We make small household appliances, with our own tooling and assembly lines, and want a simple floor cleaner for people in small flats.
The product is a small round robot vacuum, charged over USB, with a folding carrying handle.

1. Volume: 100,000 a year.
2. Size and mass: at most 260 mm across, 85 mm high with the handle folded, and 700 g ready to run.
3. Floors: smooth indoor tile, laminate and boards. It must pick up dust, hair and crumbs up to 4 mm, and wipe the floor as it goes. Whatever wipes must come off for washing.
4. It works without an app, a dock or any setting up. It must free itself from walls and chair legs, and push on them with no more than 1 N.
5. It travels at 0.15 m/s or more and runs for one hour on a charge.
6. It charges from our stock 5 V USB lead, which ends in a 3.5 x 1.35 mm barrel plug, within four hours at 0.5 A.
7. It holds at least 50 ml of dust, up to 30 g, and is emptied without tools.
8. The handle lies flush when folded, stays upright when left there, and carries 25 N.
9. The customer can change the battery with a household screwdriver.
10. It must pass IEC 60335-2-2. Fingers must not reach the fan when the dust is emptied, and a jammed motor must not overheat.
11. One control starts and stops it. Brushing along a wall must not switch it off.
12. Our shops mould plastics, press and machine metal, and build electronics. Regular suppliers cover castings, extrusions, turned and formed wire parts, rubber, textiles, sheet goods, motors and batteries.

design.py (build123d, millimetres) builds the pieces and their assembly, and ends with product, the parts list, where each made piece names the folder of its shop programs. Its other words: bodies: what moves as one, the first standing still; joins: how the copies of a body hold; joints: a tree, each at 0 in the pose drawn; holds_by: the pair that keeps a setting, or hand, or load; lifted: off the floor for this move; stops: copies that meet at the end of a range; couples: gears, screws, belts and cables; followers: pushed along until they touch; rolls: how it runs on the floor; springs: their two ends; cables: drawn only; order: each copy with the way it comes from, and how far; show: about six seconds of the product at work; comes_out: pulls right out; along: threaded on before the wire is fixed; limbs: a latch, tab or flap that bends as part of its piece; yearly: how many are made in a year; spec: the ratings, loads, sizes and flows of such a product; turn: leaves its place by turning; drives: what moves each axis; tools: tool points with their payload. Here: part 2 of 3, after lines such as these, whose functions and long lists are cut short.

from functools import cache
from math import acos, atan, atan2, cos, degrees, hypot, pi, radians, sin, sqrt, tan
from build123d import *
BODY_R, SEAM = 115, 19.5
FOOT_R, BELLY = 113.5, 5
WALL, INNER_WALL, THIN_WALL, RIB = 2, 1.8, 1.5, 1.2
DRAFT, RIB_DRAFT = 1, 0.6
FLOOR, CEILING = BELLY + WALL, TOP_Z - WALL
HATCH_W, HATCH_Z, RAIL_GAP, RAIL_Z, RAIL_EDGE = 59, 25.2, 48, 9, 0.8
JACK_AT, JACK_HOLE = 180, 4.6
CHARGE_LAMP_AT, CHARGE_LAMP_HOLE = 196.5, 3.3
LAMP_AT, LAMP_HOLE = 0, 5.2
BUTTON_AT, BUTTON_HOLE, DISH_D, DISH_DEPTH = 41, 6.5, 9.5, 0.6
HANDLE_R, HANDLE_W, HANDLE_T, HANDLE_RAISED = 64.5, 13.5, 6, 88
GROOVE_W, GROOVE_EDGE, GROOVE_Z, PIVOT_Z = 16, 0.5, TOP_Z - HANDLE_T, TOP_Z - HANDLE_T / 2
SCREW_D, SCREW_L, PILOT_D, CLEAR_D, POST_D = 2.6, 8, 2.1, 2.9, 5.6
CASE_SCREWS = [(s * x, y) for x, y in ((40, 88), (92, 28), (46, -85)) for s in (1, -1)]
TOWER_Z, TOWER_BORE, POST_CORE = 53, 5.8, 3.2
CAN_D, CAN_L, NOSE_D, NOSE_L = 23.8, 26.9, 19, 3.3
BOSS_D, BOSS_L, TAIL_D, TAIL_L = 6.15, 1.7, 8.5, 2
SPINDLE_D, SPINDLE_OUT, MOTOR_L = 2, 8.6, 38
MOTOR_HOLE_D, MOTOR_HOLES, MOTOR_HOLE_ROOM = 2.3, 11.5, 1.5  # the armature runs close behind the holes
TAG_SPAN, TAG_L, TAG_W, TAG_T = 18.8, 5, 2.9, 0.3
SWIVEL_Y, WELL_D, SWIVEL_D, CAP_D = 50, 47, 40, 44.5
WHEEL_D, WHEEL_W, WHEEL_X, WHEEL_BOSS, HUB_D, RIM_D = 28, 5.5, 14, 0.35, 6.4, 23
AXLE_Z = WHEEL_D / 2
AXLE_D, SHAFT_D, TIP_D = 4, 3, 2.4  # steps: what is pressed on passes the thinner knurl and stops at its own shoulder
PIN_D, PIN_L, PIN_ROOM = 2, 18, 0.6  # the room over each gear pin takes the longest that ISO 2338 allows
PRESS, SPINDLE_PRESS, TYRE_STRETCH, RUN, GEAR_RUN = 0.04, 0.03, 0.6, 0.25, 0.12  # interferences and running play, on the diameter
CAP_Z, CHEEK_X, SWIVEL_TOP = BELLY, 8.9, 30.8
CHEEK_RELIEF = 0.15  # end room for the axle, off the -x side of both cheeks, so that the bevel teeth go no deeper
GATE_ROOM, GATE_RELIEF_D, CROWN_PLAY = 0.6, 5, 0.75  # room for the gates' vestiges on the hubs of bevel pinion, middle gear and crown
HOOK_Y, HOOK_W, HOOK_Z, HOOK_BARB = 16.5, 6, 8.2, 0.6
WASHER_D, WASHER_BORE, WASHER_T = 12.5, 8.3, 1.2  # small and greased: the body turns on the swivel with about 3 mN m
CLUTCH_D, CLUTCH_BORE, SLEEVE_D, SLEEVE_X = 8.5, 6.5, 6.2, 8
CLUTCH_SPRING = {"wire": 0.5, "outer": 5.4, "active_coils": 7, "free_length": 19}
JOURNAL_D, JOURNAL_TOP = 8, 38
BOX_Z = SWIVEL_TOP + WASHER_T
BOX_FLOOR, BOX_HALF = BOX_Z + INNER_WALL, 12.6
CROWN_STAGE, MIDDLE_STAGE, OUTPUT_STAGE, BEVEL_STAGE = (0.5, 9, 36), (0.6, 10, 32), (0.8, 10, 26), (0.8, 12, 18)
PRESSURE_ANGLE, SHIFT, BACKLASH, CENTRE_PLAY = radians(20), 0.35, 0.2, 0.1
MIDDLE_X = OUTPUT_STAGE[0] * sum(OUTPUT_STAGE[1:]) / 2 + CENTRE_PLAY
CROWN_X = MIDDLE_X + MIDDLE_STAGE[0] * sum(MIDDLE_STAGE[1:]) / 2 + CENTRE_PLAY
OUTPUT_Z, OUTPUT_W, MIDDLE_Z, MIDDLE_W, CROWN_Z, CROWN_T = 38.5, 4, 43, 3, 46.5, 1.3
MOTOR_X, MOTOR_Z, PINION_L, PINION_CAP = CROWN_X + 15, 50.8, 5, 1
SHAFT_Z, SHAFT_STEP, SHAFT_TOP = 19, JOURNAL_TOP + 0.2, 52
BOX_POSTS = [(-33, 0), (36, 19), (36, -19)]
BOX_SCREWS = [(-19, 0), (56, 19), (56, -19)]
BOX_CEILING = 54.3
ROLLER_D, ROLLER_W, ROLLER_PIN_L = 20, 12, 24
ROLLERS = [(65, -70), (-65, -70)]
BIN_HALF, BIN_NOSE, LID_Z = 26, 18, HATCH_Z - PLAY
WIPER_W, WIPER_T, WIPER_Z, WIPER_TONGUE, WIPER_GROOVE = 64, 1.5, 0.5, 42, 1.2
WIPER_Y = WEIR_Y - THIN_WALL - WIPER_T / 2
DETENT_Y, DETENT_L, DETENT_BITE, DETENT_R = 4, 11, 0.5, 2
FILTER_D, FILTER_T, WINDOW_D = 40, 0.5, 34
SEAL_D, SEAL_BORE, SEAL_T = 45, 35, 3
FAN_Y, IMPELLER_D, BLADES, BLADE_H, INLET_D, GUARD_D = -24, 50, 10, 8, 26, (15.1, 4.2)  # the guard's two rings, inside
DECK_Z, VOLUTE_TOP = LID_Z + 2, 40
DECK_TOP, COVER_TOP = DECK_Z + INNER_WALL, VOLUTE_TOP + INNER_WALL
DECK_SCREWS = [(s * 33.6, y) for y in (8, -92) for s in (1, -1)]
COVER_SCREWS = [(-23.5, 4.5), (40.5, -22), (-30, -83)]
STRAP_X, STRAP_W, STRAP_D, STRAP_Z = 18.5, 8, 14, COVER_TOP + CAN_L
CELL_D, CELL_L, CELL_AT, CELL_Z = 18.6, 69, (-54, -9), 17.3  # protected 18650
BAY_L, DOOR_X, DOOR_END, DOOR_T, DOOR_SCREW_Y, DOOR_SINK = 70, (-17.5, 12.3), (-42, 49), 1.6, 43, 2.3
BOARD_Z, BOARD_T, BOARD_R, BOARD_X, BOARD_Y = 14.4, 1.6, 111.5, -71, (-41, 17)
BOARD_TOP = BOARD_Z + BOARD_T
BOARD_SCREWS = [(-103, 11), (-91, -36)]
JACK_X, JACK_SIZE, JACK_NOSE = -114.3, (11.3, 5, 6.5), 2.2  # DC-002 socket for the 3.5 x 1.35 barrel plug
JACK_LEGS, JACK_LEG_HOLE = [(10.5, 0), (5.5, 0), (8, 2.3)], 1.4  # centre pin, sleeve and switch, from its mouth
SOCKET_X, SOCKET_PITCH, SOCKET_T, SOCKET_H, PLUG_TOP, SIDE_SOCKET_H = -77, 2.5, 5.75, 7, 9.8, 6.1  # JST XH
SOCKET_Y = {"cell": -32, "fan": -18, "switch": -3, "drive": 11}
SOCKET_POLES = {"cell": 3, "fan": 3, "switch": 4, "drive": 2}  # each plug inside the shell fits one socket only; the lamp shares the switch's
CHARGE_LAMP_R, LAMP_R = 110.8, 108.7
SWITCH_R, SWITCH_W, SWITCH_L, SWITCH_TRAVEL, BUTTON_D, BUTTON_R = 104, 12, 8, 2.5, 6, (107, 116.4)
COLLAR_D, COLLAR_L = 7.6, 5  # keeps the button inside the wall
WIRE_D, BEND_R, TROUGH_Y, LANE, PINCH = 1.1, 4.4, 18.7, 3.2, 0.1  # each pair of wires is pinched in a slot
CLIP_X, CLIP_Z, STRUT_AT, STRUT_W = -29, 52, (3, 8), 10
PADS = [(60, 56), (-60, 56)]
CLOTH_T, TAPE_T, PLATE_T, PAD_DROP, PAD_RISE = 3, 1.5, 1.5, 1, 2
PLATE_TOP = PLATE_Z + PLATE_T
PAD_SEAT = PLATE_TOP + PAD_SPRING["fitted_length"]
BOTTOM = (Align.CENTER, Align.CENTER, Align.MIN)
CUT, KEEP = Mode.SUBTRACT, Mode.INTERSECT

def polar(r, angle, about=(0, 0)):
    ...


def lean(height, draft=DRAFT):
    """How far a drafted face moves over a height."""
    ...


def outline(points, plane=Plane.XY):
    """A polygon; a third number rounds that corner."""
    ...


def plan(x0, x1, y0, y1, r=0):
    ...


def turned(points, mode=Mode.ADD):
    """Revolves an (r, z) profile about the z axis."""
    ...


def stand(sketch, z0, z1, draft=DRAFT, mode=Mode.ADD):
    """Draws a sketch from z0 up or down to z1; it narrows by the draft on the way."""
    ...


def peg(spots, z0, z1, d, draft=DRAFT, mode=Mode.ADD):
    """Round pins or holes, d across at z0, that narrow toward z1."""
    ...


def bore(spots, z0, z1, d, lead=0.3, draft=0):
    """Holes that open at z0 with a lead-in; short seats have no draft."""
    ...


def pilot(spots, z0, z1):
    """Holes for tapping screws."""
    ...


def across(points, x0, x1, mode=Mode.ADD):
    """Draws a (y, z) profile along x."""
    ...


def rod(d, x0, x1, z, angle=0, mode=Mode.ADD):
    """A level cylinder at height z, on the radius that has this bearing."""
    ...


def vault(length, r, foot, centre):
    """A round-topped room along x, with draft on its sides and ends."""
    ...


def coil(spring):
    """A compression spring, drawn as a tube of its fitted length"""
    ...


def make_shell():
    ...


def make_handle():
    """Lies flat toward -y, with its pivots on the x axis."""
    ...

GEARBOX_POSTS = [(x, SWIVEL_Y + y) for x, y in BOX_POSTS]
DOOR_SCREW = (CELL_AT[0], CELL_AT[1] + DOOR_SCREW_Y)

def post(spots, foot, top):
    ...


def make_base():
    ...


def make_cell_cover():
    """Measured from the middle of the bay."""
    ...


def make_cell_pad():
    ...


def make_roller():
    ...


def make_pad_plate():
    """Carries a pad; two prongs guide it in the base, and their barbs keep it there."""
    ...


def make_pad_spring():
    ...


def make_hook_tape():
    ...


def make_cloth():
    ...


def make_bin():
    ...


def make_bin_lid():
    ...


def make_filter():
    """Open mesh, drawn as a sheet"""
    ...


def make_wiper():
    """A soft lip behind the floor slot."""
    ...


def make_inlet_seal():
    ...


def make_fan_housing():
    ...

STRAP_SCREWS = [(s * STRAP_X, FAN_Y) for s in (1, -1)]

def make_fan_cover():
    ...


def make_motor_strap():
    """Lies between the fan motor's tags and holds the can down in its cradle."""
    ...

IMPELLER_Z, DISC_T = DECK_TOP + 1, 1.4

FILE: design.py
def make_impeller():
    """Turns clockwise, seen from the motor; the blades' free edges are at z = 0."""
    r, top = IMPELLER_D / 2, BLADE_H + DISC_T
    with BuildSketch() as blades:
        with BuildLine(mode=Mode.PRIVATE):
            curve = ThreePointArc(polar(INLET_D / 2, 0), polar(18.5, 20), polar(r - 0.9, 33))
        with PolarLocations(0, BLADES):
            SlotArc(curve, 1.3)
    with BuildPart() as p:
        turned([(0, 0), (1.4, 0), (2.5, 3.6), (2.6, BLADE_H, 1), (r, BLADE_H), (r, top), (2.6, top), (2.55, top + 0.4), (0, top + 0.4)])
        stand(blades.sketch, BLADE_H, 0, RIB_DRAFT)
        bore([(0, 0)], top + 0.4, COVER_TOP - SPINDLE_OUT - IMPELLER_Z, SPINDLE_D - SPINDLE_PRESS)  # the shaft's end is the stop
    return p.part


# ================================================================ gears
def involute(angle):
    return tan(angle) - angle


def half_tooth(module, teeth, shift, r):
    """Half the angle that a tooth takes up at radius r."""
    base = module * teeth / 2 * cos(PRESSURE_ANGLE)
    at_pitch = (pi / 2 + 2 * shift * tan(PRESSURE_ANGLE) - BACKLASH / 2) / teeth
    return at_pitch + involute(PRESSURE_ANGLE) - involute(acos(min(1, base / r)))


def flank(module, teeth, shift):
    """Root, start of the involute, its middle and the tip, as (radius, half angle)."""
    pitch = module * teeth / 2
    root, tip = pitch + (shift - 1.25) * module, pitch + (shift + (0.85 if shift > 0 else 1)) * module
    start = max(pitch * cos(PRESSURE_ANGLE), root + 0.2 * module)
    return [(r, half_tooth(module, teeth, shift, r)) for r in (root, start, (start + tip) / 2, tip)]


def toothed(teeth, points, phase):
    """A wheel's outline from the four points of a flank; a tooth points along phase."""
    with BuildSketch() as s:
        with BuildLine():
            for k in range(teeth):
                at, step = phase + 360 * k / teeth, 360 / teeth
                a, b, following = ([polar(r, mid + side * degrees(half)) for r, half in points] for mid, side in ((at, -1), (at, 1), (at + step, -1)))
                Line(a[0], a[1])
                ThreePointArc(*a[1:])
                Line(a[3], b[3])
                ThreePointArc(*b[:0:-1])
                Polyline(b[1], b[0], following[0])
        make_face()
    return s.sketch


def spur(stage, wheel, z0, z1):
    """Pinions point a tooth along -x, wheels a gap along +x."""
    module, teeth = stage[0], stage[1 + wheel]
    stand(toothed(teeth, flank(module, teeth, -SHIFT if wheel else SHIFT), 180 / teeth if wheel else 180), z0, z1, 0)


def make_motor_pinion():
    """Its closed end stops on the shaft's, and takes a central gate, so that no weld line crosses the hub."""
    with BuildPart() as p:
        spur(CROWN_STAGE, False, 0, PINION_L + PINION_CAP)
        bore([(0, 0)], 0, PINION_L, SPINDLE_D - SPINDLE_PRESS, 0.2)
    return p.part


def crown_tooth(r):
    """The section of a crown tooth at radius r, which mates with the pinion's involute there."""
    module, small, large = CROWN_STAGE
    rolling, base = r * small / large, module * small / 2 * cos(PRESSURE_ANGLE)
    slope = tan(acos(base / rolling))
    half = (pi / small - half_tooth(module, small, SHIFT, rolling)) * rolling - BACKLASH / 2 * module
    # Full depth; toward the inner end the tip drops, to stay on the pinion's involute.
    foot, tip = CROWN_Z + CROWN_T, MOTOR_Z - max(module * (small / 2 + SHIFT - 1), base ** 2 / rolling)
    widths = [(half + slope * (MOTOR_Z - rolling - z), z) for z in (foot, tip)]
    return outline(widths + [(-y, z) for y, z in widths[::-1]], Plane.YZ.offset(r))


CROWN_IN, CROWN_MID, CROWN_OUT, GEAR_TOP = 8.7, 9.3, 10, 50.9  # the long hub keeps the crown from rocking


def make_crown_gear():
    with BuildPart() as tooth:
        loft([crown_tooth(r) for r in (CROWN_IN, CROWN_MID, CROWN_OUT)], ruled=True)
    with BuildPart() as p:
        spur(MIDDLE_STAGE, False, MIDDLE_Z - 0.3, CROWN_Z)
        peg([(0, 0)], CROWN_Z, CROWN_Z + CROWN_T, 2 * CROWN_OUT + 0.3, 0)
        peg([(0, 0)], CROWN_Z, GEAR_TOP, 5)
        with PolarLocations(0, CROWN_STAGE[2], 180 / CROWN_STAGE[2]):
            add(tooth.part)
        bore([(0, 0)], MIDDLE_Z - 0.3, GEAR_TOP, PIN_D + GEAR_RUN, 0.2)
    return p.part


def make_middle_gear():
    top = MIDDLE_Z + MIDDLE_W
    with BuildPart() as p:
        spur(OUTPUT_STAGE, False, OUTPUT_Z - 0.3, MIDDLE_Z)
        spur(MIDDLE_STAGE, True, MIDDLE_Z, top)
        turned([(2.4, top), (2.5, top - 1.4), (6.9, top - 1.4), (7, top)], CUT)
        bore([(0, 0)], OUTPUT_Z - 0.3, top, PIN_D + GEAR_RUN, 0.2)
    return p.part


def make_output_gear():
    top = OUTPUT_Z + OUTPUT_W
    with BuildPart() as p:
        spur(OUTPUT_STAGE, True, OUTPUT_Z, top)
        turned([(HUB_D / 2, top), (HUB_D / 2 + 0.1, top - 2), (7.2, top - 2), (7.3, top)], CUT)
        peg([(0, 0)], top - 2, top + 2.5, HUB_D - 0.2, 0)
        peg([(0, 0)], OUTPUT_Z, SHAFT_STEP, HUB_D, 0)
        bore([(0, 0)], SHAFT_STEP, top + 2.5, TIP_D - PRESS, 0.15)
    return p.part


def bevel(wheel, z0, z1, phase):
    """Straight bevel teeth between two planes; the cones' apex is the origin."""
    module, teeth, mate = BEVEL_STAGE[0], BEVEL_STAGE[1 + wheel], BEVEL_STAGE[2 - wheel]
    cone = atan(teeth / mate)
    virtual, rays = teeth / cos(cone), []
    for r, half in flank(module, virtual, -0.2 if wheel else 0.2):
        out = r - module * virtual / 2
        rays.append(((module * teeth / 2 + out * cos(cone)) / (module * mate / 2 - out * sin(cone)), half / cos(cone)))
    loft([Pos(0, 0, z) * toothed(teeth, [(slope * z, half) for slope, half in rays], phase) for z in (z0, z1)], ruled=True)


BEVEL_PINION_BACK, BEVEL_PINION_END, BEVEL_GEAR_FACE, BEVEL_GEAR_BACK, BEVEL_GEAR_D = 8, 11, 3, 7.4, 15


def make_bevel_pinion():
    face = SHAFT_Z - AXLE_Z
    with BuildPart() as p:
        bevel(False, face, BEVEL_PINION_BACK, 0)
        peg([(0, 0)], BEVEL_PINION_BACK, face, 11.2, mode=KEEP)
        peg([(0, 0)], BEVEL_PINION_BACK, BEVEL_PINION_END, HUB_D - 0.4, 0)
        bore([(0, 0)], face, BEVEL_PINION_END, SHAFT_D - PRESS, 0.2)
    return p.part


def make_bevel_gear():
    back = BEVEL_GEAR_BACK
    with BuildPart() as p:
        bevel(True, BEVEL_GEAR_FACE, back, 180 / BEVEL_STAGE[2])
        peg([(0, 0)], back, BEVEL_GEAR_FACE, BEVEL_GEAR_D, mode=KEEP)
        turned([(2.9, back), (3, back - 2.4), (3.6, back - 2.4), (5.6, back)], CUT)
        peg([(0, 0)], back - 1, CHEEK_X, 5.6, 0)  # the teeth's thrust holds this face on the swivel's cheek
        bore([(0, 0)], BEVEL_GEAR_FACE, CHEEK_X, SHAFT_D - PRESS, 0.2)
    return p.part


# ================================================================ swivel, wheels and gearbox
WHEEL_OUT, WHEEL_IN = WHEEL_X + WHEEL_W / 2, WHEEL_X - WHEEL_W / 2 - WHEEL_BOSS
SHAFT_HEAD, AXLE_HEAD = (4.6, 1), (CLUTCH_D, 1.3)
# Diameter of each step, and where it ends, from under the head.
SHAFT_STEPS = [(SHAFT_D, SHAFT_STEP - SHAFT_Z), (TIP_D, SHAFT_TOP - SHAFT_Z)]
AXLE_STEPS = [(AXLE_D, WHEEL_OUT + BEVEL_GEAR_FACE), (SHAFT_D, WHEEL_OUT + WHEEL_IN), (TIP_D, 2 * WHEEL_OUT)]
CLUTCH_SPRING["fitted_length"] = SLEEVE_X + BEVEL_GEAR_FACE


def headed_profile(head, steps):
    """A stepped wire pin along +z from under its head; the knurls rolled on its press seats are drawn smooth"""
    points, start = [(0, -head[1]), (head[0] / 2 - 0.3, -head[1]), (head[0] / 2, 0.3 - head[1]), (head[0] / 2, 0)], 0
    for d, end in steps:
        points += [(d / 2, start), (d / 2, end)]
        start = end
    return [*points[:-1], (d / 2, end - 0.4), (d / 2 - 0.3, end), (0, end)]


def make_shaft():
    with BuildPart() as p:
        turned(headed_profile(SHAFT_HEAD, SHAFT_STEPS))
    return p.part


def make_axle():
    with BuildPart() as p:
        turned(headed_profile(AXLE_HEAD, AXLE_STEPS))
    return p.part


def make_clutch_spring():
    return coil(CLUTCH_SPRING)


RIDGE = [(RIM_D / 2, -1.1), (RIM_D / 2 + 0.5, -0.5), (RIM_D / 2 + 0.5, 0.5), (RIM_D / 2, 1.1)]  # keeps the tyre on


def wheel(hub_d):
    """On its inner side, +z, a boss meets the swivel before the tyre can."""
    half, r = WHEEL_W / 2, RIM_D / 2
    side = [(hub_d / 2, half), (hub_d / 2 + 0.05, 0.8, 0.4), (r - 1.55, 0.8, 0.4), (r - 1.5, half), (r, half)]
    with BuildPart() as p:
        turned([(0, half), *side, *RIDGE[::-1], *[(q[0], -q[1], *q[2:]) for q in side[::-1]], (0, -half)])
        peg([(0, 0)], half, half + WHEEL_BOSS, hub_d, 0)
    return p.part


def make_drive_wheel():
    with BuildPart() as p:
        add(wheel(HUB_D - 0.4))
        bore([(0, 0)], WHEEL_X - WHEEL_IN, -WHEEL_W / 2, TIP_D - PRESS, 0.15)
    return p.part


def make_free_wheel():
    """Loose on the axle. Its sleeve runs in the swivel and takes the clutch spring; the ring on its outer face rubs on the axle's head."""
    half, end = WHEEL_W / 2, WHEEL_X - SLEEVE_X
    with BuildPart() as p:
        add(wheel(CLUTCH_D))
        peg([(0, 0)], half, end, SLEEVE_D, 0)
        chamfer(p.faces().sort_by(Axis.Z)[-1].edges(), 0.2)
        peg([(0, 0)], -half, 0.5 - half, CLUTCH_BORE, 0, CUT)
        bore([(0, 0)], 0.5 - half, end, AXLE_D + 0.2)
    return p.part


def make_tyre():
    half = WHEEL_W / 2
    with BuildPart() as p:
        seat = [(r - TYRE_STRETCH / 2, z) for r, z in [(RIM_D / 2, -half), *RIDGE, (RIM_D / 2, half)]]
        turned([*seat, (WHEEL_D / 2, half, 1.2), (WHEEL_D / 2, -half, 1.2)])
    return p.part


SHAFT_BEARING = AXLE_Z + BEVEL_PINION_END + 0.05  # the pinion's thrust holds its hub on this face
CAP_TOP, SWIVEL_UNDER, CHEEK_Y = CAP_Z + THIN_WALL, SWIVEL_TOP - INNER_WALL, 11.5
AXLE_BEARINGS = [(1, SHAFT_D + RUN), (-1, SLEEVE_D + RUN)]  # side, width


def make_swivel():
    out = CHEEK_X + INNER_WALL
    with BuildPart() as p:
        peg([(0, 0)], SWIVEL_UNDER, SWIVEL_TOP, SWIVEL_D, 0)
        peg([(0, 0)], SWIVEL_TOP, JOURNAL_TOP, JOURNAL_D, RIB_DRAFT)
        chamfer(p.faces().sort_by(Axis.Z)[-1].edges(), 0.4)
        # Case round the bevel gears, with the upper halves of the axle's bearings.
        stand(plan(CHEEK_RELIEF - out - 0.2, out + 0.2, -CHEEK_Y, CHEEK_Y, 2), SWIVEL_UNDER, CAP_TOP, RIB_DRAFT)
        stand(plan(-CHEEK_X - 0.15, CHEEK_X + 0.15 + CHEEK_RELIEF, 1.6 - CHEEK_Y, CHEEK_Y - 1.6, 0.6), CAP_TOP, SWIVEL_UNDER, RIB_DRAFT, CUT)
        for side, d in AXLE_BEARINGS:
            rod(d, 0, side * WHEEL_X, AXLE_Z, mode=CUT)
            across([(s * y, z) for s in (1, -1) for y, z in [(d / 2 + 0.3, CAP_TOP), (d / 2, AXLE_Z)][::s]], 0, side * WHEEL_X, CUT)
        # The upright shaft bears from its pinion to the journal's top, and so steadies the swivel from the gearbox's lid.
        peg([(0, 0)], SWIVEL_UNDER, SHAFT_BEARING, HUB_D + 0.4)
        peg([(0, 0)], JOURNAL_TOP, SHAFT_BEARING, SHAFT_D + GEAR_RUN + 2 * lean(JOURNAL_TOP - SHAFT_BEARING, RIB_DRAFT), RIB_DRAFT, CUT)
        peg([(0, 0)], SHAFT_BEARING, SHAFT_BEARING + GATE_ROOM, GATE_RELIEF_D, 0, CUT)
        bore([(0, 0)], SHAFT_BEARING + GATE_ROOM, SHAFT_BEARING + 1, SHAFT_D + GEAR_RUN)
        for s in (1, -1):  # hooks for the cap, under notches that let the mould reach their barbs
            hook = [(HOOK_Y - 1.8, SWIVEL_UNDER), (HOOK_Y - 0.25, SWIVEL_UNDER), (HOOK_Y, HOOK_Z), (HOOK_Y + HOOK_BARB + 0.1, HOOK_Z),
                    (HOOK_Y + HOOK_BARB + 0.1, HOOK_Z - 0.6), (HOOK_Y - 0.4, HOOK_Z - 2.6), (HOOK_Y - 1.45, HOOK_Z - 2.6)]
            with BuildPart(mode=Mode.PRIVATE) as leg:
                across([(s * y, z) for y, z in hook], -HOOK_W, HOOK_W)
                stand(plan(-HOOK_W / 2 - 0.25, HOOK_W / 2 + 0.25, -BODY_R, BODY_R), SWIVEL_UNDER, CAP_Z, RIB_DRAFT, KEEP)
            add(leg.part)
            stand(plan(-HOOK_W / 2 - 0.3, HOOK_W / 2 + 0.3, s * (HOOK_Y - 0.25), s * SWIVEL_D), SWIVEL_UNDER, SWIVEL_TOP, 0, CUT)
    return p.part


def cap_pockets(grow=0):
    with BuildPart() as p:
        for s in (1, -1):
            stand(plan(-HOOK_W / 2 - 0.8 - grow, HOOK_W / 2 + 0.8 + grow, s * (HOOK_Y - 2.6 - grow), s * (HOOK_Y + 2 + grow), 0.5 + grow), CAP_Z, HOOK_Z + 0.1 + grow)
    return p.part


def make_swivel_cap():
    inner = WHEEL_X - WHEEL_W / 2 - 0.6
    with BuildPart() as p:
        turned([(0, CAP_Z), (CAP_D / 2 - 0.1, CAP_Z, 1), (CAP_D / 2, CAP_TOP), (CAP_D / 2 - 0.05, CAP_TOP + 2), (CAP_D / 2 - 1.3, CAP_TOP + 2),
                (CAP_D / 2 - 1.4, CAP_TOP), (0, CAP_TOP)])
        add(cap_pockets(1.3))
        add(cap_pockets(), mode=CUT)
        rod(BEVEL_GEAR_D + 0.8, BEVEL_GEAR_FACE - 0.5, BEVEL_GEAR_BACK + 0.5, AXLE_Z, mode=CUT)  # a shallow trough clears the bevel gear
        for s, d in AXLE_BEARINGS:
            stand(plan(s * inner, s * CAP_D, -13.2, 13.2, 1.5), CAP_TOP + 3, CAP_Z, 0, CUT)
            stand(plan(-HOOK_W / 2 - 0.4, HOOK_W / 2 + 0.4, s * (HOOK_Y - 2.4), s * (HOOK_Y + 0.1)), HOOK_Z, HOOK_Z + 2, 0, CUT)
            # Pillars close the axle's bearings from below.
            stand(plan(s * (CHEEK_X + 0.05), s * (inner - 0.1), -d / 2 - 0.05, d / 2 + 0.05), CAP_TOP, AXLE_Z - d / 2)
    return p.part


def make_thrust_washer():
    with BuildPart() as p:
        Cylinder(WASHER_D / 2, WASHER_T, align=BOTTOM)
        Cylinder(WASHER_BORE / 2, WASHER_T, align=BOTTOM, mode=CUT)
    return p.part


BOX_END, GEAR_PINS = MOTOR_X + CAN_L + 0.1, [(MIDDLE_X, 0), (CROWN_X, 0)]
CRADLES, PIN_Z = (MOTOR_X + 7, MOTOR_X + 21), BOX_FLOOR + 1.5


def box_plan(grow=0):
    with BuildSketch() as s:
        Circle(BOX_HALF + grow)
        add(plan(0, BOX_END + grow, -BOX_HALF - grow, BOX_HALF + grow))
        fillet(s.vertices().group_by(Axis.X)[-1], 0.5 + grow)
    return s.sketch


def motor_seat():
    """Cuts the half seats that hold the drive motor; its tags lie in notches and keep it from turning."""
    rod(BOSS_D + 0.1, MOTOR_X - 2.5, MOTOR_X + 1, MOTOR_Z, mode=CUT)
    rod(CAN_D - 0.06, MOTOR_X + NOSE_L, BOX_END - 0.5, MOTOR_Z, mode=CUT)
    rod(TAIL_D + 0.2, BOX_END - 1, BOX_END + 3, MOTOR_Z, mode=CUT)
    with Locations(*[(BOX_END + 1, s * TAG_SPAN / 2, MOTOR_Z) for s in (1, -1)]):
        Box(4, 1.2, TAG_W + 0.4, mode=CUT)


def make_gearbox():
    with BuildPart() as p:
        with BuildSketch(Plane.XY.offset(BOX_Z)):
            Circle(WELL_D / 2 + INNER_WALL)
            add(box_plan(WALL + 0.2))
            for x, y in BOX_POSTS + BOX_SCREWS[1:]:
                SlotCenterPoint((x, y * 0.7) if y else (x * 0.75, 0), (x, y), 8.4)
        extrude(amount=INNER_WALL)
        turned([(WELL_D / 2 - 1.7, BOX_Z), (WELL_D / 2 - 0.45, BOX_Z), (WELL_D / 2 - 0.45, BOX_Z - 0.6), (WELL_D / 2 - 0.7, BOX_Z - 0.9),
                (WELL_D / 2 - 1.7, BOX_Z - 0.9)])  # spigot in the base's well
        stand(box_plan(1.7), BOX_FLOOR, MOTOR_Z, RIB_DRAFT)
        post(BOX_SCREWS, BOX_FLOOR, MOTOR_Z)
        for x, y in BOX_SCREWS:
            stand(plan(x - 0.7, x + 0.7, 0, y) if y else plan(x, 0, -0.7, 0.7), BOX_FLOOR, MOTOR_Z - 1, RIB_DRAFT)
        for s in (1, -1):  # two ribs stiffen the long ear, which carries the load on the swivel
            stand(plan(BOX_POSTS[0][0] - 0.5, 0, s * 2.75, s * 4.1), BOX_FLOOR, BOX_FLOOR + 7, RIB_DRAFT)
        stand(box_plan(), MOTOR_Z, BOX_FLOOR, RIB_DRAFT, CUT)
        for x in (MOTOR_X - 0.85, *CRADLES):
            stand(plan(x - 0.9, x + 0.9, -BOX_HALF - 0.5, BOX_HALF + 0.5), BOX_FLOOR, MOTOR_Z, RIB_DRAFT)
        motor_seat()
        peg([(0, 0)], BOX_FLOOR, JOURNAL_TOP - 0.2, JOURNAL_D + 3.6)
        bore([(0, 0)], BOX_Z, JOURNAL_TOP, JOURNAL_D + RUN, 0.4, RIB_DRAFT)
        for pin, top in zip(GEAR_PINS, (OUTPUT_Z - 0.4, MIDDLE_Z - 0.3)):  # the crown rests on its boss at full depth of mesh
            peg([pin], BOX_FLOOR, top, 5)
            bore([pin], top, PIN_Z, PIN_D + 0.04)
        pilot(BOX_SCREWS, MOTOR_Z, MOTOR_Z - SCREW_L)
        peg(BOX_SCREWS, BOX_Z, MOTOR_Z - SCREW_L - THIN_WALL, POST_CORE, mode=CUT)
        peg(BOX_POSTS, BOX_Z, BOX_FLOOR, CLEAR_D, 0, CUT)
    return p.part


def box_lid_body(grow):
    with BuildPart() as p:
        stand(box_plan(grow), MOTOR_Z, BOX_CEILING + grow)
        start = MOTOR_X - 0.15
        add(Pos((start + BOX_END) / 2, 0) * vault(BOX_END - start + 2 * grow, BOX_HALF - 0.3 + grow, MOTOR_Z, MOTOR_Z))
    return p.part


def make_gearbox_lid():
    with BuildPart() as p:
        add(box_lid_body(THIN_WALL))
        with BuildSketch(Plane.XY.offset(MOTOR_Z)):
            for x, y in BOX_SCREWS:
                SlotCenterPoint((x, y * 0.8) if y else (x * 0.8, 0), (x, y), 6.6)
        extrude(amount=WALL)
        add(box_lid_body(0), mode=CUT)
        with BuildPart(mode=Mode.PRIVATE) as ribs:
            for x in (MOTOR_X - 0.85, *CRADLES):
                stand(plan(x - 0.85, x + 0.85, -BOX_HALF - 1, BOX_HALF + 1), MOTOR_Z + BOX_HALF + 1, MOTOR_Z, RIB_DRAFT)
            add(box_lid_body(THIN_WALL / 2), mode=KEEP)
        add(ribs.part)
        motor_seat()
        # Blind bosses take the upper end of the shaft, and shut in the two gear pins.
        bosses = [((0, 0), OUTPUT_Z + OUTPUT_W + 3, SHAFT_TOP + 1, TIP_D + RUN),
                  (GEAR_PINS[0], MIDDLE_Z + MIDDLE_W + GATE_ROOM, PIN_Z + PIN_L + PIN_ROOM, PIN_D + 0.1),
                  (GEAR_PINS[1], GEAR_TOP + CROWN_PLAY, PIN_Z + PIN_L + PIN_ROOM, PIN_D + 0.1)]
        for spot, end, floor, d in bosses:
            peg([spot], BOX_CEILING, end, d + 2.4)
            bore([spot], end, floor, d + lean(BOX_CEILING - end, RIB_DRAFT), draft=RIB_DRAFT)
        peg(BOX_SCREWS, MOTOR_Z, BOX_CEILING, CLEAR_D, 0, CUT)
    return p.part


# ================================================================ board and button
CHARGE_LAMP_LEGS = polar(CHARGE_LAMP_R - 3, CHARGE_LAMP_AT)


def make_board():
    with BuildPart() as p:
        with BuildSketch():
            add(plan(-BODY_R, BOARD_X, *BOARD_Y))
            Circle(BOARD_R, mode=KEEP)
            with Locations(*BOARD_SCREWS):
                Circle(CLEAR_D / 2, mode=CUT)
            with Locations(*[(JACK_X + x, y) for x, y in JACK_LEGS]):
                Circle(JACK_LEG_HOLE / 2, mode=CUT)
        extrude(amount=BOARD_T)
    return p.part


PLUNGER_D, PLUNGER_OUT, BUTTON_L = 3, 7, BUTTON_R[1] - BUTTON_R[0]


def make_button():
    seat = SWITCH_R + PLUNGER_OUT - BUTTON_R[0]
    with BuildPart() as p:
        turned([(0, 0), (COLLAR_D / 2, 0), (COLLAR_D / 2 - lean(COLLAR_L), COLLAR_L), (BUTTON_D / 2, COLLAR_L),
                (BUTTON_D / 2 - lean(BUTTON_L - COLLAR_L), BUTTON_L, 1.5), (0, BUTTON_L)])
        bore([(0, 0)], 0, seat, PLUNGER_D - PRESS)
        peg([(0, 0)], seat, BUTTON_L - INNER_WALL, 2.2, mode=CUT)
    return p.part


# ================================================================ bought parts
def make_screw():
    with BuildPart() as p:
        turned([(0, -SCREW_L), (0.25, -SCREW_L), (SCREW_D / 2, 2.08 - SCREW_L), (SCREW_D / 2, 0), (2.45, 0), (2.45, 1.25), (1.65, 2.16), (0, 2.16)])
        for angle in (0, 90):
            stand(Rot(0, 0, angle) * plan(-1.3, 1.3, -0.3, 0.3), 2.16, 1, 0, CUT)
    return p.part


def make_pin(length):
    with BuildPart() as p:
        Cylinder(PIN_D / 2, length, align=BOTTOM)
        chamfer(p.edges().filter_by(GeomType.CIRCLE), 0.2)
    return p.part


def make_motor():
    """The front face is at z = 0 and the shaft points to +z; the thin sheet can is drawn solid"""
    with BuildPart() as p:
        turned([(0, BOSS_L), (BOSS_D / 2, BOSS_L), (BOSS_D / 2, 0), (NOSE_D / 2, 0, 0.5), (NOSE_D / 2, -NOSE_L), (CAN_D / 2, -NOSE_L, 0.5),
                (CAN_D / 2, -CAN_L), (TAIL_D / 2, -CAN_L), (TAIL_D / 2, -CAN_L - TAIL_L), (0, -CAN_L - TAIL_L)])
        peg([(0, 0)], BOSS_L, -MOTOR_L, SPINDLE_D + 0.06, 0, CUT)
        peg([(s * MOTOR_HOLES / 2, 0) for s in (1, -1)], 0, -MOTOR_HOLE_ROOM, MOTOR_HOLE_D, 0, CUT)
        with Locations(*[(0, s * TAG_SPAN / 2, -CAN_L - TAG_L / 2) for s in (1, -1)]):
            Box(TAG_W, TAG_T, TAG_L)
    return p.part


def make_rotor():
    """The shaft alone, with its knurled end drawn smooth"""
    with BuildPart() as p:
        peg([(0, 0)], SPINDLE_OUT, SPINDLE_OUT - MOTOR_L, SPINDLE_D, 0)
        chamfer(p.edges().filter_by(GeomType.CIRCLE), 0.2)
    return p.part


def make_cell():
    with BuildPart() as p:
        Cylinder(CELL_D / 2, CELL_L)
        fillet(p.edges().filter_by(GeomType.CIRCLE), 1)
    return p.part


def make_switch():
    """The plunger leaves the face at z = 0."""
    with BuildPart() as p:
        stand(plan(-SWITCH_W / 2, SWITCH_W / 2, -SWITCH_W / 2, SWITCH_W / 2, 0.5), 0, -SWITCH_L, 0)
        peg([(0, 0)], 0, -4 - SWITCH_TRAVEL, PLUNGER_D + 0.1, 0, CUT)
        with Locations(*[(0, s * 3, -SWITCH_L - 2.5) for s in (1, -1)]):
            Box(2, 0.4, 5)
    return p.part


def make_plunger():
    with BuildPart() as p:
        peg([(0, 0)], -4, PLUNGER_OUT, PLUNGER_D, 0)
    return p.part


def make_lamp():
    with BuildPart() as p:
        turned([(0, 0), (2.9, 0), (2.9, 1), (2.5, 1), (2.5, 8.6, 2.45), (0, 8.6)])
        with Locations((1.25, 0, -2), (-1.25, 0, -2)):
            Box(0.5, 0.5, 4)
    return p.part


def make_charge_lamp():
    """A 3 mm lamp along +z whose legs are bent to +x, down to the board."""
    drop = SEAM - BOARD_TOP
    with BuildPart() as p:
        turned([(0, 0), (1.9, 0), (1.9, 1), (1.5, 1), (1.5, 5.2, 1.45), (0, 5.2)])
        for y in (-1.27, 1.27):
            extrude(outline([(-0.25, 0), (-0.25, -3.25), (drop, -3.25), (drop, -2.75), (0.25, -2.75), (0.25, 0)], Plane.XZ.offset(y)), 0.25, both=True)
    return p.part


def make_jack():
    """Its mouth is at x = 0 and faces -x."""
    length, width, height = JACK_SIZE
    with BuildPart() as p:
        stand(plan(JACK_NOSE, length, -width / 2, width / 2), 0, height, 0)
        rod(JACK_HOLE - 0.2, 0, JACK_NOSE, SEAM - BOARD_TOP)
        rod(3.7, 0, 9, SEAM - BOARD_TOP, mode=CUT)
        rod(1.3, 1, 10, SEAM - BOARD_TOP)
        for x, y in JACK_LEGS:
            stand(plan(x - 0.5, x + 0.5, y - 0.15, y + 0.15), 0, -3, 0)
    return p.part


def socket_half(poles):
    return (poles - 1) * SOCKET_PITCH / 2 + 2.45


def make_socket(poles, side_entry=False):
    """Its mouth faces +z; a side-entry socket lies with +x on the board."""
    half, t = socket_half(poles), SOCKET_T / 2
    with BuildPart() as p:
        stand(plan(-t, SIDE_SOCKET_H - t if side_entry else t, -half, half), 0, SOCKET_H, 0)
        stand(plan(-2.05, 2.05, 0.8 - half, half - 0.8), SOCKET_H, 2, 0, CUT)
        stand(plan(-t, -1, -0.8, 0.8), SOCKET_H, 3, 0, CUT)  # keyway
        if side_entry:
            for s in (1, -1):
                stand(plan(0, SIDE_SOCKET_H - t, s * (half - 1.2), s * half), 0, -4.5, 0)
    return p.part


def make_plug(poles):
    half = socket_half(poles)
    with BuildPart() as p:
        stand(plan(-2.06, 2.06, 0.79 - half, half - 0.79), 2, PLUG_TOP, 0)
        stand(plan(-2.06, 2.06, -half, half), PLUG_TOP - 0.8, PLUG_TOP, 0)
        stand(plan(-2.8, -1, -0.7, 0.7), 3.2, SOCKET_H, 0)  # key
    return p.part


# ================================================================ assembly
DRIVE = Pos(0, SWIVEL_Y)
ALONG_X = Rot(0, 90, 0)
AXLE = DRIVE * Pos(0, 0, AXLE_Z)
DRIVE_MOTOR = DRIVE * Pos(MOTOR_X, 0, MOTOR_Z) * Rot(0, -90, 0)
FAN_MOTOR = Pos(0, FAN_Y, COVER_TOP) * Rot(180, 0, 0)

UPSIDE_DOWN = Rot(180, 0, 0)
CELL_SOCKET_X, CELL_SOCKET_Z = BOARD_X - SOCKET_H, BOARD_TOP + SIDE_SOCKET_H - SOCKET_T / 2
CELL_SOCKET = Pos(CELL_SOCKET_X, SOCKET_Y["cell"], CELL_SOCKET_Z) * ALONG_X
LEAD_SOCKET, FAN_SOCKET, SWITCH_SOCKET = (Pos(SOCKET_X, SOCKET_Y[name], BOARD_TOP) for name in ("drive", "fan", "switch"))


def on_seam(angle, r):
    """Points a part's z axis outward along the seam."""
    return Rot(0, 0, angle) * Pos(r, 0, SEAM) * ALONG_X


if __name__ == "__main__":
    screw, motor, rotor = make_screw(), make_motor(), make_rotor()
    gear_pin, roller_pin, roller, tyre = make_pin(PIN_L), make_pin(ROLLER_PIN_L), make_roller(), make_tyre()
    plate, pad_spring, tape, cloth = make_pad_plate(), make_pad_spring(), make_hook_tape(), make_cloth()
    assembly = Compound(children=[
        make_base(),  # Base-1
        make_shell(),  # Shell-1
        Pos(0, 0, PIVOT_Z) * Rot(-HANDLE_RAISED, 0, 0) * make_handle(),  # Handle-1
        *[Pos(x, y, TOWER_Z - INNER_WALL) * UPSIDE_DOWN * screw for x, y in CASE_SCREWS],  # Case screw
        make_bin(),  # Dust bin-1
        make_bin_lid(),  # Bin lid-1
        Pos(0, FAN_Y, LID_Z - THIN_WALL - FILTER_T) * make_filter(),  # Filter mesh-1
        Pos(0, WIPER_Y + WIPER_T / 2) * Rot(90, 0, 0) * make_wiper(),  # Floor lip-1
        Pos(0, FAN_Y, DECK_Z - SEAL_T) * make_inlet_seal(),  # Inlet seal-1
        make_fan_housing(),  # Fan housing-1
        make_fan_cover(),  # Fan cover-1
        FAN_MOTOR * motor,  # Fan motor-1
        FAN_MOTOR * rotor,  # Fan rotor-1
        Pos(0, FAN_Y, IMPELLER_Z) * make_impeller(),  # Impeller-1
        Pos(0, FAN_Y, STRAP_Z) * make_motor_strap(),  # Motor strap-1
        *[Pos(x, y, STRAP_Z + WALL) * screw for x, y in STRAP_SCREWS],  # Motor screw
        *[Pos(x, y, DECK_TOP) * screw for x, y in DECK_SCREWS],  # Fan housing screw
        *[Pos(x, y, COVER_TOP) * screw for x, y in COVER_SCREWS],  # Fan cover screw
        DRIVE * make_gearbox(),  # Gearbox-1
        DRIVE * make_gearbox_lid(),  # Gearbox lid-1
        *[Pos(x, y, BOX_FLOOR) * screw for x, y in GEARBOX_POSTS],  # Gearbox screw
        *[DRIVE * Pos(x, y, MOTOR_Z + WALL) * screw for x, y in BOX_SCREWS],  # Gearbox lid screw
        DRIVE_MOTOR * motor,  # Drive motor-1
        DRIVE_MOTOR * rotor,  # Drive rotor-1
        DRIVE_MOTOR * Pos(0, 0, SPINDLE_OUT - PINION_L) * make_motor_pinion(),  # Motor pinion-1
        *[DRIVE * Pos(x, y, PIN_Z) * gear_pin for x, y in GEAR_PINS],  # Gear pin
        DRIVE * Pos(CROWN_X, 0) * make_crown_gear(),  # Crown gear-1
        DRIVE * Pos(MIDDLE_X, 0) * make_middle_gear(),  # Middle gear-1
        DRIVE * make_output_gear(),  # Output gear-1
        DRIVE * Pos(0, 0, SHAFT_Z) * make_shaft(),  # Upright shaft-1
        AXLE * make_bevel_pinion(),  # Bevel pinion-1
        DRIVE * Pos(0, 0, SWIVEL_TOP) * make_thrust_washer(),  # Thrust washer-1
        DRIVE * make_swivel(),  # Swivel-1
        DRIVE * make_swivel_cap(),  # Swivel cap-1
        AXLE * Pos(-WHEEL_OUT, 0) * ALONG_X * make_axle(),  # Axle-1
        AXLE * Pos(-SLEEVE_X, 0) * ALONG_X * make_clutch_spring(),  # Clutch spring-1
        AXLE * ALONG_X * make_bevel_gear(),  # Bevel gear-1
        AXLE * Pos(WHEEL_X, 0) * ALONG_X * UPSIDE_DOWN * make_drive_wheel(),  # Drive wheel-1
        AXLE * Pos(-WHEEL_X, 0) * ALONG_X * make_free_wheel(),  # Free wheel-1
        *[AXLE * Pos(x, 0) * ALONG_X * tyre for x in (WHEEL_X, -WHEEL_X)],  # Tyre
        *[Pos(x, y, ROLLER_D / 2) * ALONG_X * roller for x, y in ROLLERS],  # Roller
        *[Pos(x - ROLLER_PIN_L / 2, y, ROLLER_D / 2) * ALONG_X * roller_pin for x, y in ROLLERS],  # Roller pin
        Pos(*CELL_AT, CELL_Z) * Rot(90, 0, 0) * make_cell(),  # Cell-1
        Pos(*CELL_AT) * make_cell_cover(),  # Cell cover-1
        Pos(*CELL_AT, BELLY + DOOR_T) * make_cell_pad(),  # Cell pad-1
        Pos(*DOOR_SCREW, BELLY + DOOR_SINK) * UPSIDE_DOWN * screw,  # Cell cover screw-1
        Pos(0, 0, BOARD_Z) * make_board(),  # Board-1
        *[Pos(x, y, BOARD_TOP) * screw for x, y in BOARD_SCREWS],  # Board screw
        Pos(JACK_X, 0, BOARD_TOP) * make_jack(),  # Charge socket-1
        on_seam(CHARGE_LAMP_AT, CHARGE_LAMP_R) * make_charge_lamp(),  # Charge lamp-1
        CELL_SOCKET * make_socket(SOCKET_POLES["cell"], side_entry=True),  # Cell socket-1
        CELL_SOCKET * make_plug(SOCKET_POLES["cell"]),  # Cell plug-1
        LEAD_SOCKET * make_socket(SOCKET_POLES["drive"]),  # Lead socket-1
        LEAD_SOCKET * make_plug(SOCKET_POLES["drive"]),  # Lead plug-1
        FAN_SOCKET * make_socket(SOCKET_POLES["fan"]),  # Fan socket-1
        FAN_SOCKET * make_plug(SOCKET_POLES["fan"]),  # Fan plug-1
        SWITCH_SOCKET * make_socket(SOCKET_POLES["switch"]),  # Switch socket-1
        SWITCH_SOCKET * make_plug(SOCKET_POLES["switch"]),  # Switch plug-1
        on_seam(LAMP_AT, LAMP_R) * Rot(0, 0, 90) * make_lamp(),  # Running lamp-1
        on_seam(BUTTON_AT, SWITCH_R) * make_switch(),  # Switch-1
        on_seam(BUTTON_AT, SWITCH_R) * make_plunger(),  # Switch plunger-1
        on_seam(BUTTON_AT, BUTTON_R[0]) * make_button(),  # Button-1
        *[Pos(x, y) * plate for x, y in PADS],  # Pad plate
        *[Pos(x, y, PLATE_TOP) * pad_spring for x, y in PADS],  # Pad spring
        *[Pos(x, y, CLOTH_T) * tape for x, y in PADS],  # Hook tape
        *[Pos(x, y) * cloth for x, y in PADS],  # Cloth pad
    ])


# ================================================================ wiring
def wire(colour, points, first=(0, 0, 1), last=None):
    """One thin-walled 24 AWG wire through points on the frame."""
    places = [Vector(*p) for p in points]
    ways = [Vector(*first), *((b - a).normalized() + (c - b).normalized() for a, b, c in zip(places, places[1:], places[2:])),
            Vector(*last) if last else places[-1] - places[-2]]
    return {"d": WIRE_D, "finish": f"{colour} plastic",
            "through": [["frame", [round(v, 2) for v in p], [round(v, 3) for v in w.normalized()]] for p, w in zip(places, ways)]}


def from_plug(name, pitches):
    """Up from the pole that lies so many pitches from the plug's middle."""
    y = SOCKET_Y[name] + pitches * SOCKET_PITCH
    return [(SOCKET_X, y, BOARD_TOP + PLUG_TOP), (SOCKET_X + 1.5, y, BOARD_TOP + PLUG_TOP + 6)]


def over_deck(name, lane, side, pair=0):
    """From the board over the cell bay, and through the two combs on the deck."""
    y, z = TROUGH_Y + lane * LANE + side * WIRE_D / 2, DECK_TOP + WIRE_D / 2 + 0.4
    start = from_plug(name, pair + side / 2)
    return [*start, (SOCKET_X + 9, start[0][1] * 0.8 + y * 0.2, z + 8), (-50, y - 1, z + 5), (-36, y, z + 0.5), (-26, y, z), (26, y, z),
            (34, y, z + 0.3)]


def on_radius(angle, r, aside, above=0):
    return (*polar(aside, angle + 90, polar(r, angle)), SEAM + above)


TAG_X, TAG_Z = MOTOR_X + CAN_L + TAG_L - 1, COVER_TOP + CAN_L + TAG_L - 2
POLES = (("red", 1), ("black", -1))


def cell_lead(k):
    """From the plug down the alcove, and along the bay's corner to the cell's far end: long enough to take the cell out."""
    y, end = SOCKET_Y["cell"] + k * SOCKET_PITCH, CELL_AT[1] + CELL_L / 2 - (4, 14, 9)[k]
    x, z = CELL_AT[0] - CELL_D / 2 + (1.9 if k < 0 else 0.6), BELLY + DOOR_T + (2.3 if k > 0 else 0.9)
    down = CELL_SOCKET_X + PLUG_TOP + BEND_R
    tip = polar(CELL_D / 2, 225, (CELL_AT[0], CELL_Z))
    return [(down - BEND_R, y, CELL_SOCKET_Z), (down - 1.3, y, CELL_SOCKET_Z - 1.3), (down, y, CELL_SOCKET_Z - BEND_R), (down + 0.2, y + 2, z + 2.5),
            (x, y + 8, z), (x, y + 16, z), (x, end - 12, z), (x, end - 6, z), (tip[0], end, tip[1])]


# Rails
#   5 V, 0.5 A: USB lead > charge socket J1 > fuse F2 and clamp D3 > TP4056 charger U1 (4.20 V), whose status pin lights the charge lamp D1.
#   3.7 V (4.2 full), 0.9 A running: protected cell > BT1 > resettable fuse F1 (holds 1.5 A) > J3 > switch > J3; 0.25 ohm in all.
#   The motors start in turn, so the peak is the fan's 2.8 A on a full cell, within the 3 A of switch and plugs.
# Loads, all behind the switch, which is also the stop; both motors are wound for 1.5 to 4.5 V
#   fan motor, 1.1 ohm, 0.65 A (0.8 on a full cell): fuse F4 > J5, red and black lead; 100 nF.
#     Jammed, it draws 2.3 A at 3.4 V; F4 holds 1.1 A and trips at 1.95.
#   drive motor, 2.1 ohm, 0.2 to 0.36 A: fuse F3 > J4, red and black lead across the deck > transistor Q1; 100 nF and a diode.
#     R6 and C6 turn Q1 on gently, 2 s after the fan; D4 resets them. Jammed, it draws 1.15 A at 3.4 V; F3 holds 0.5 A and trips at 1.
#   running lamp, 7 mA: through R4 to poles 3 and 4 of J3, red and black lead across the deck.
#   The cell's thermistor reaches the charger's TEMP pin by the white wire of BT1. No wire crosses a joint.
cables = [
    *[wire(colour, cell_lead(k), first=(1, 0, 0)) for colour, k in (("red", -1), ("black", 0), ("white", 1))],
    *[wire(colour, [*from_plug("fan", s), (-66, SOCKET_Y["fan"] - 1 + s, 44), *[(x, FAN_Y + s * WIRE_D / 2, CLIP_Z) for x in (-44, CLIP_X - 4, CLIP_X + 1)],
                    (-STRAP_X - 3.5, FAN_Y + s * 4.5, CLIP_Z + 3), (-14, FAN_Y + s * 9, TAG_Z - 6), (-8, FAN_Y + s * 10, TAG_Z - 0.8),
                    (-TAG_W / 2, FAN_Y + s * TAG_SPAN / 2, TAG_Z)], last=(1, 0, 0))
      for colour, s in POLES],
    *[wire(colour, [*over_deck("switch", -1, s, -1), (55, 11 + 0.6 * s, 26), (80, 1.5 + s, SEAM + 0.5), on_radius(LAMP_AT, LAMP_R - 10, 1.25 * s),
                    on_radius(LAMP_AT, LAMP_R - 4, 1.25 * s)]) for colour, s in POLES],
    *[wire("yellow", [*over_deck("switch", 0, s, 1), (48 - 0.6 * s, 24 + 0.6 * s, 26), (52 - s, 40 + 0.6 * s, 25), on_radius(BUTTON_AT, SWITCH_R - 22, 3 * s, 4),
                      on_radius(BUTTON_AT, SWITCH_R - SWITCH_L - 5, 3 * s)]) for s in (1, -1)],
    wire("red", [*over_deck("drive", 1, 1), (58, 24, 36), (TAG_X - 1, 32, 47), (TAG_X, SWIVEL_Y - TAG_SPAN / 2 - TAG_T / 2, MOTOR_Z)], last=(0, 1, 0)),
    wire("black", [*over_deck("drive", 1, -1), (60, 22.5, 36), (TAG_X + 5, 34, 47), (TAG_X + 5, SWIVEL_Y - 2, MOTOR_Z),
                   (TAG_X, SWIVEL_Y + TAG_SPAN / 2 - TAG_T / 2, MOTOR_Z)], last=(0, 1, 0)),
]


# ================================================================ product
def copies(name, count):
    return [f"{name}-{k + 1}" for k in range(count)]


def made(name, material, finish):
    return {name: {"folder": name.lower().replace(" ", "_"), "material": material, "finish": finish}}


def put(names, way=None, travel=None):
    return {"put": names if isinstance(names, list) else [names], **({"from": way, "travel": travel} if way else {})}


def hinge(name, on, at, axis, **more):
    return {"name": name, "type": "hinge", "on": on, "moves": name, "at": list(at), "axis": axis, **more}


def ratio(stage):
    return stage[2] / stage[1]


UP, DOWN, RIGHT, LEFT, REAR = [0, 0, 1], [0, 0, -1], [1, 0, 0], [-1, 0, 0], [0, -1, 0]
OUTWARD = [*polar(1, BUTTON_AT), 0]
BLACK, GREY, WHITE = "#232324 plastic", "#b4b6b8 plastic", "#ecebe4 plastic"
GEARING = ratio(CROWN_STAGE) * ratio(MIDDLE_STAGE) * ratio(OUTPUT_STAGE)  # 33.3 to the upright shaft, 49.9 to the wheels
EFFICIENCY, MOTOR_RPM, MOTOR_RATED, MOTOR_STALL = 0.66, 7000, 0.00097, 0.0047
HANDLE_BACK, DRAWER_OUT = 34, BODY_R + BIN_NOSE + 5
DETENTS = [("right detent", 1), ("left detent", -1)]
PAD_BODIES = [("right pad", 1), ("left pad", 2)]
DRIVE_MOTOR_NAME = "brushed DC motor RE-260RA-18130 with knurled shaft, for 1.5 to 4.5 V, 3.7 V 0.4 A"
FAN_MOTOR_NAME = "brushed DC motor RE-260RA-2295 with knurled shaft, for 1.5 to 4.5 V, 3.7 V 0.7 A"
SWITCH_NAME = "latching push switch 12 x 12, 30 V 3 A"
SOCKETS = ["Cell socket-1", "Lead socket-1", "Fan socket-1", "Switch socket-1"]
SCREW = {"bought": f"TAPPING {SCREW_D}x{SCREW_L}"}

product = {
    "name": "Round robot vacuum with folding handle",
    "yearly": 100000,
    "pieces": {
        **made("Base", "ABS", BLACK), **made("Shell", "ABS", BLACK), **made("Handle", "ABS", GREY),
        **made("Dust bin", "ABS", BLACK), **made("Bin lid", "ABS", BLACK), **made("Filter mesh", "fabric", "white fabric"),
        **made("Floor lip", "rubber", "grey rubber"), **made("Inlet seal", "foam", "dark grey foam"),
        **made("Fan housing", "ABS", BLACK), **made("Fan cover", "ABS", BLACK), **made("Impeller", "acetal (POM)", BLACK),
        **made("Motor strap", "ABS", BLACK), **made("Clutch spring", "stainless steel 304", "steel"),
        **made("Gearbox", "ABS", BLACK), **made("Gearbox lid", "ABS", BLACK),
        **made("Motor pinion", "acetal (POM)", WHITE), **made("Crown gear", "PA6", WHITE), **made("Middle gear", "acetal (POM)", WHITE),
        **made("Output gear", "PA6", WHITE), **made("Bevel pinion", "acetal (POM)", WHITE), **made("Bevel gear", "PA6", WHITE),
        **made("Upright shaft", "cold-heading steel C10C", "nickel"), **made("Axle", "cold-heading steel C10C", "nickel"),
        **made("Thrust washer", "PA6", WHITE), **made("Swivel", "acetal (POM)", BLACK), **made("Swivel cap", "ABS", BLACK),
        **made("Drive wheel", "ABS", BLACK), **made("Free wheel", "PA6", BLACK), **made("Tyre", "TPE", "dark grey rubber"),
        **made("Roller", "PP", BLACK), **made("Cell cover", "ABS", BLACK), **made("Cell pad", "foam", "dark grey foam"),
        **made("Button", "ABS", BLACK), **made("Board", "FR4", "green plastic"),
        **made("Pad plate", "ABS", BLACK), **made("Pad spring", "stainless steel 304", "steel"),
        **made("Hook tape", "fabric", "black fabric"), **made("Cloth pad", "fabric", "grey fabric"),
        "Drive motor": {"bought": DRIVE_MOTOR_NAME, "finish": "zinc steel", "grams": 27},
        "Drive rotor": {"bought": DRIVE_MOTOR_NAME, "finish": "steel", "grams": 1},
        "Fan motor": {"bought": FAN_MOTOR_NAME, "finish": "zinc steel", "grams": 27},
        "Fan rotor": {"bought": FAN_MOTOR_NAME, "finish": "steel", "grams": 1},
        "Cell": {"bought": "Li-ion battery pack 1S 18650, 3.7 V 1200 mAh, with protection circuit and NTC thermistor", "finish": "blue plastic", "grams": 42},
        "Switch": {"bought": SWITCH_NAME, "finish": "black plastic", "grams": 1.6},
        "Switch plunger": {"bought": SWITCH_NAME, "finish": "white plastic", "material": "acetal (POM)", "grams": 0.2},
        "Running lamp": {"bought": "LED 5", "finish": "clear"},
        "Charge lamp": {"bought": "red LED lamp 3 mm with bent legs, 2 V 3 mA", "finish": "clear", "grams": 0.15},
        "Charge socket": {"bought": "DC jack DC-002 for 3.5 x 1.35 plug, 5 V 1 A", "finish": "black plastic", "grams": 0.7},
        "Cell socket": {"bought": "JST XH side-entry header S3B-XH-A, 3 A", "finish": "white plastic", "grams": 0.45},
        "Cell plug": {"bought": "JST XH plug XHP-3, 3 A", "finish": "white plastic", "grams": 0.3},
        "Lead socket": {"bought": "JST XH header B2B-XH-A, 3 A", "finish": "white plastic", "grams": 0.3},
        "Lead plug": {"bought": "JST XH plug XHP-2, 3 A", "finish": "white plastic", "grams": 0.2},
        "Fan socket": {"bought": "JST XH header B3B-XH-A, 3 A", "finish": "white plastic", "grams": 0.4},
        "Fan plug": {"bought": "JST XH plug XHP-3, 3 A", "finish": "white plastic", "grams": 0.3},
        "Switch socket": {"bought": "JST XH header B4B-XH-A, 3 A", "finish": "white plastic", "grams": 0.5},
        "Switch plug": {"bought": "JST XH plug XHP-4, 3 A", "finish": "white plastic", "grams": 0.4},
        "Gear pin": {"bought": f"ISO2338 {PIN_D}x{PIN_L}"},
        "Roller pin": {"bought": f"ISO2338 {PIN_D}x{ROLLER_PIN_L}"},
        **{f"{name} screw": SCREW for name in ("Case", "Motor", "Fan housing", "Fan cover", "Gearbox", "Gearbox lid", "Cell cover", "Board")},
    },
    "bodies": {
        "frame": ["Base-1", "Shell-1"],
        "handle": ["Handle-1"],
        "drawer": ["Dust bin-1", "Bin lid-1", "Filter mesh-1", "Floor lip-1"],
        "fan": ["Fan rotor-1", "Impeller-1"],
        "swivel": ["Swivel-1", "Swivel cap-1", "Thrust washer-1"],
        "drive wheel": ["Axle-1", "Bevel gear-1", "Drive wheel-1", "Tyre-1", "Clutch spring-1"],
        "free wheel": ["Free wheel-1", "Tyre-2"],
        "upright shaft": ["Upright shaft-1", "Bevel pinion-1", "Output gear-1"],
        "middle gear": ["Middle gear-1"],
        "crown gear": ["Crown gear-1"],
        "drive rotor": ["Drive rotor-1", "Motor pinion-1"],
        "right roller": ["Roller-1"],
        "left roller": ["Roller-2"],
        "button": ["Switch plunger-1", "Button-1"],
        **{name: [f"Pad plate-{k}", f"Hook tape-{k}", f"Cloth pad-{k}"] for name, k in PAD_BODIES},
    },
    "joins": [
        ["Handle-1", "Shell-1", "snap"],  # clipped in, and still free to turn
        ["Bin lid-1", "Dust bin-1", "snap"], ["Filter mesh-1", "Bin lid-1", "glue"], ["Floor lip-1", "Dust bin-1", "press"],
        ["Inlet seal-1", "Fan housing-1", "glue"], ["Impeller-1", "Fan rotor-1", "press"], ["Motor pinion-1", "Drive rotor-1", "press"],
        ["Running lamp-1", "Base-1", "glue"],  # a dab of hot melt
        ["Bevel pinion-1", "Upright shaft-1", "press"], ["Output gear-1", "Upright shaft-1", "press"],
        ["Bevel gear-1", "Axle-1", "press"], ["Drive wheel-1", "Axle-1", "press"],
        ["Tyre-1", "Drive wheel-1", "press"], ["Tyre-2", "Free wheel-1", "press"], ["Swivel cap-1", "Swivel-1", "snap"],
        *[[pin, "Base-1", "snap"] for pin in copies("Roller pin", 2)],
        ["Cell pad-1", "Cell cover-1", "glue"], ["Button-1", "Switch plunger-1", "press"],  # the button's collar keeps it in even if its fit is slack
        *[[part, "Board-1", "solder"] for part in ("Charge socket-1", "Charge lamp-1", *SOCKETS)],
        # The plugs hold by their contacts and a friction catch, and pull out by hand
        *[[socket.replace("socket", "plug"), socket, "press"] for socket in SOCKETS],
        *[[plate, "Base-1", "snap"] for plate in copies("Pad plate", 2)],  # clipped in, and still free to float
        *[[a, b, "glue"] for a, b in zip(copies("Hook tape", 2), copies("Pad plate", 2))],
        *[[a, b, "sew"] for a, b in zip(copies("Cloth pad", 2), copies("Hook tape", 2))],
    ],
    "joints": [
        # The drive is a differential. While the clutch holds, both wheels turn as one: the swivel keeps its heading on the floor, and the body,
        # which turns on it lightly, swings in behind like a trailer. So the robot runs straight, mouth first, from any angle of the swivel.
        # Running takes 0.25 N. Held up, it pushes with (2 x 8 + 3) mN m / (14 + 14 / 1.5) mm = 0.8 N; then the clutch slips, and the drive wheel runs
        # round in a circle with the swivel, at 0.4 of the shaft's speed, until the body comes free. Neither tyre has to grip with more than 0.6 N.
        hinge("upright shaft", "frame", (0, SWIVEL_Y, BOX_Z), UP),
        hinge("swivel", "upright shaft", (0, SWIVEL_Y, BOX_Z), UP),
        hinge("drive wheel", "swivel", (0, SWIVEL_Y, AXLE_Z), LEFT),
        hinge("free wheel", "drive wheel", (-WHEEL_X, SWIVEL_Y, AXLE_Z), LEFT, holds_by=["Free wheel-1", "Axle-1"]),
        hinge("middle gear", "frame", (MIDDLE_X, SWIVEL_Y, MIDDLE_Z), UP),
        hinge("crown gear", "frame", (CROWN_X, SWIVEL_Y, CROWN_Z), UP),
        hinge("drive rotor", "frame", (MOTOR_X, SWIVEL_Y, MOTOR_Z), RIGHT),
        hinge("right roller", "frame", (*ROLLERS[0], ROLLER_D / 2), LEFT),
        hinge("left roller", "frame", (*ROLLERS[1], ROLLER_D / 2), LEFT),
        hinge("fan", "frame", (0, FAN_Y, COVER_TOP), DOWN),
        # The cheeks press on the pins' roots, and their friction is 3.5 mN m; the handle's weight asks 1.8 within 30 degrees of upright.
        hinge("handle", "frame", (0, 0, PIVOT_Z), RIGHT, range=[-HANDLE_BACK, HANDLE_RAISED], holds_by=["Handle-1", "Shell-1"]),
        {"name": "drawer", "type": "slide", "on": "frame", "moves": "drawer", "at": [0, 0, RAIL_Z], "axis": REAR, "range": [0, DRAWER_OUT], "comes_out": True},
        {"name": "button", "type": "slide", "on": "frame", "moves": "button", "at": list(on_radius(BUTTON_AT, SWITCH_R, 0)),
         "axis": [-v for v in OUTWARD], "range": [0, SWITCH_TRAVEL], "holds_by": ["Switch plunger-1", "Switch-1"]},
        *[{"name": name, "type": "slide", "on": "frame", "moves": name, "at": [*PADS[k - 1], PAD_SEAT], "axis": UP, "range": [-PAD_DROP, PAD_RISE],
           "holds_by": "load", "lifted": True} for name, k in PAD_BODIES],
    ],
    "stops": [
        {"joint": "handle", "at": HANDLE_RAISED, "between": ["Handle-1", "Shell-1"]},
        {"joint": "handle", "at": -HANDLE_BACK, "between": ["Handle-1", "Shell-1"]},
        {"joint": "drawer", "at": 0, "between": ["Dust bin-1", "Base-1"]},
        {"joint": "button", "at": SWITCH_TRAVEL, "between": ["Switch plunger-1", "Switch-1"]},
        *[{"joint": name, "at": at, "between": [f"Pad plate-{k}", "Base-1"]} for name, k in PAD_BODIES for at in (-PAD_DROP, PAD_RISE)],
    ],
    "springs": [
        {"copy": "Clutch spring-1", "from": ["drive wheel", [BEVEL_GEAR_FACE, SWIVEL_Y, AXLE_Z]], "to": ["free wheel", [-SLEEVE_X, SWIVEL_Y, AXLE_Z]]},
        *[{"copy": f"Pad spring-{k}", "from": ["frame", [*PADS[k - 1], PAD_SEAT]], "to": [name, [*PADS[k - 1], PLATE_TOP]]} for name, k in PAD_BODIES],
    ],
    "couples": [
        {"follows": "swivel", "drive": "drive wheel", "ratio": -ratio(BEVEL_STAGE), "between": ["Bevel pinion-1", "Bevel gear-1"]},
        {"follows": "middle gear", "drive": "upright shaft", "ratio": -ratio(OUTPUT_STAGE), "between": ["Middle gear-1", "Output gear-1"]},
        {"follows": "crown gear", "drive": "middle gear", "ratio": -ratio(MIDDLE_STAGE), "between": ["Crown gear-1", "Middle gear-1"]},
        {"follows": "drive rotor", "drive": "crown gear", "ratio": ratio(CROWN_STAGE), "between": ["Motor pinion-1", "Crown gear-1"]},
    ],
    "limbs": [
        *[{"name": name, "of": "Base-1", "at": [s * (RAIL_GAP / 2 + 0.75), DETENT_Y - DETENT_L, FLOOR], "axis": [0, 0, -s], "range": [0, 4],
           "box": [[s * RAIL_GAP / 2 - 2.5, DETENT_Y - DETENT_L, BELLY - 1], [s * RAIL_GAP / 2 + 2.5, DETENT_Y + 3.2, RAIL_Z + 1]]} for name, s in DETENTS],
    ],
    "followers": [*[{"joint": name, "between": [name, "Dust bin-1"], "toward": -1} for name, _ in DETENTS]],
    "rolls": {"along": [0, 1, 0], "driven_by": "drive wheel",
              "wheels": [["drive wheel", "Tyre-1"], ["free wheel", "Tyre-2"], ["right roller", "Roller-1"], ["left roller", "Roller-2"]]},
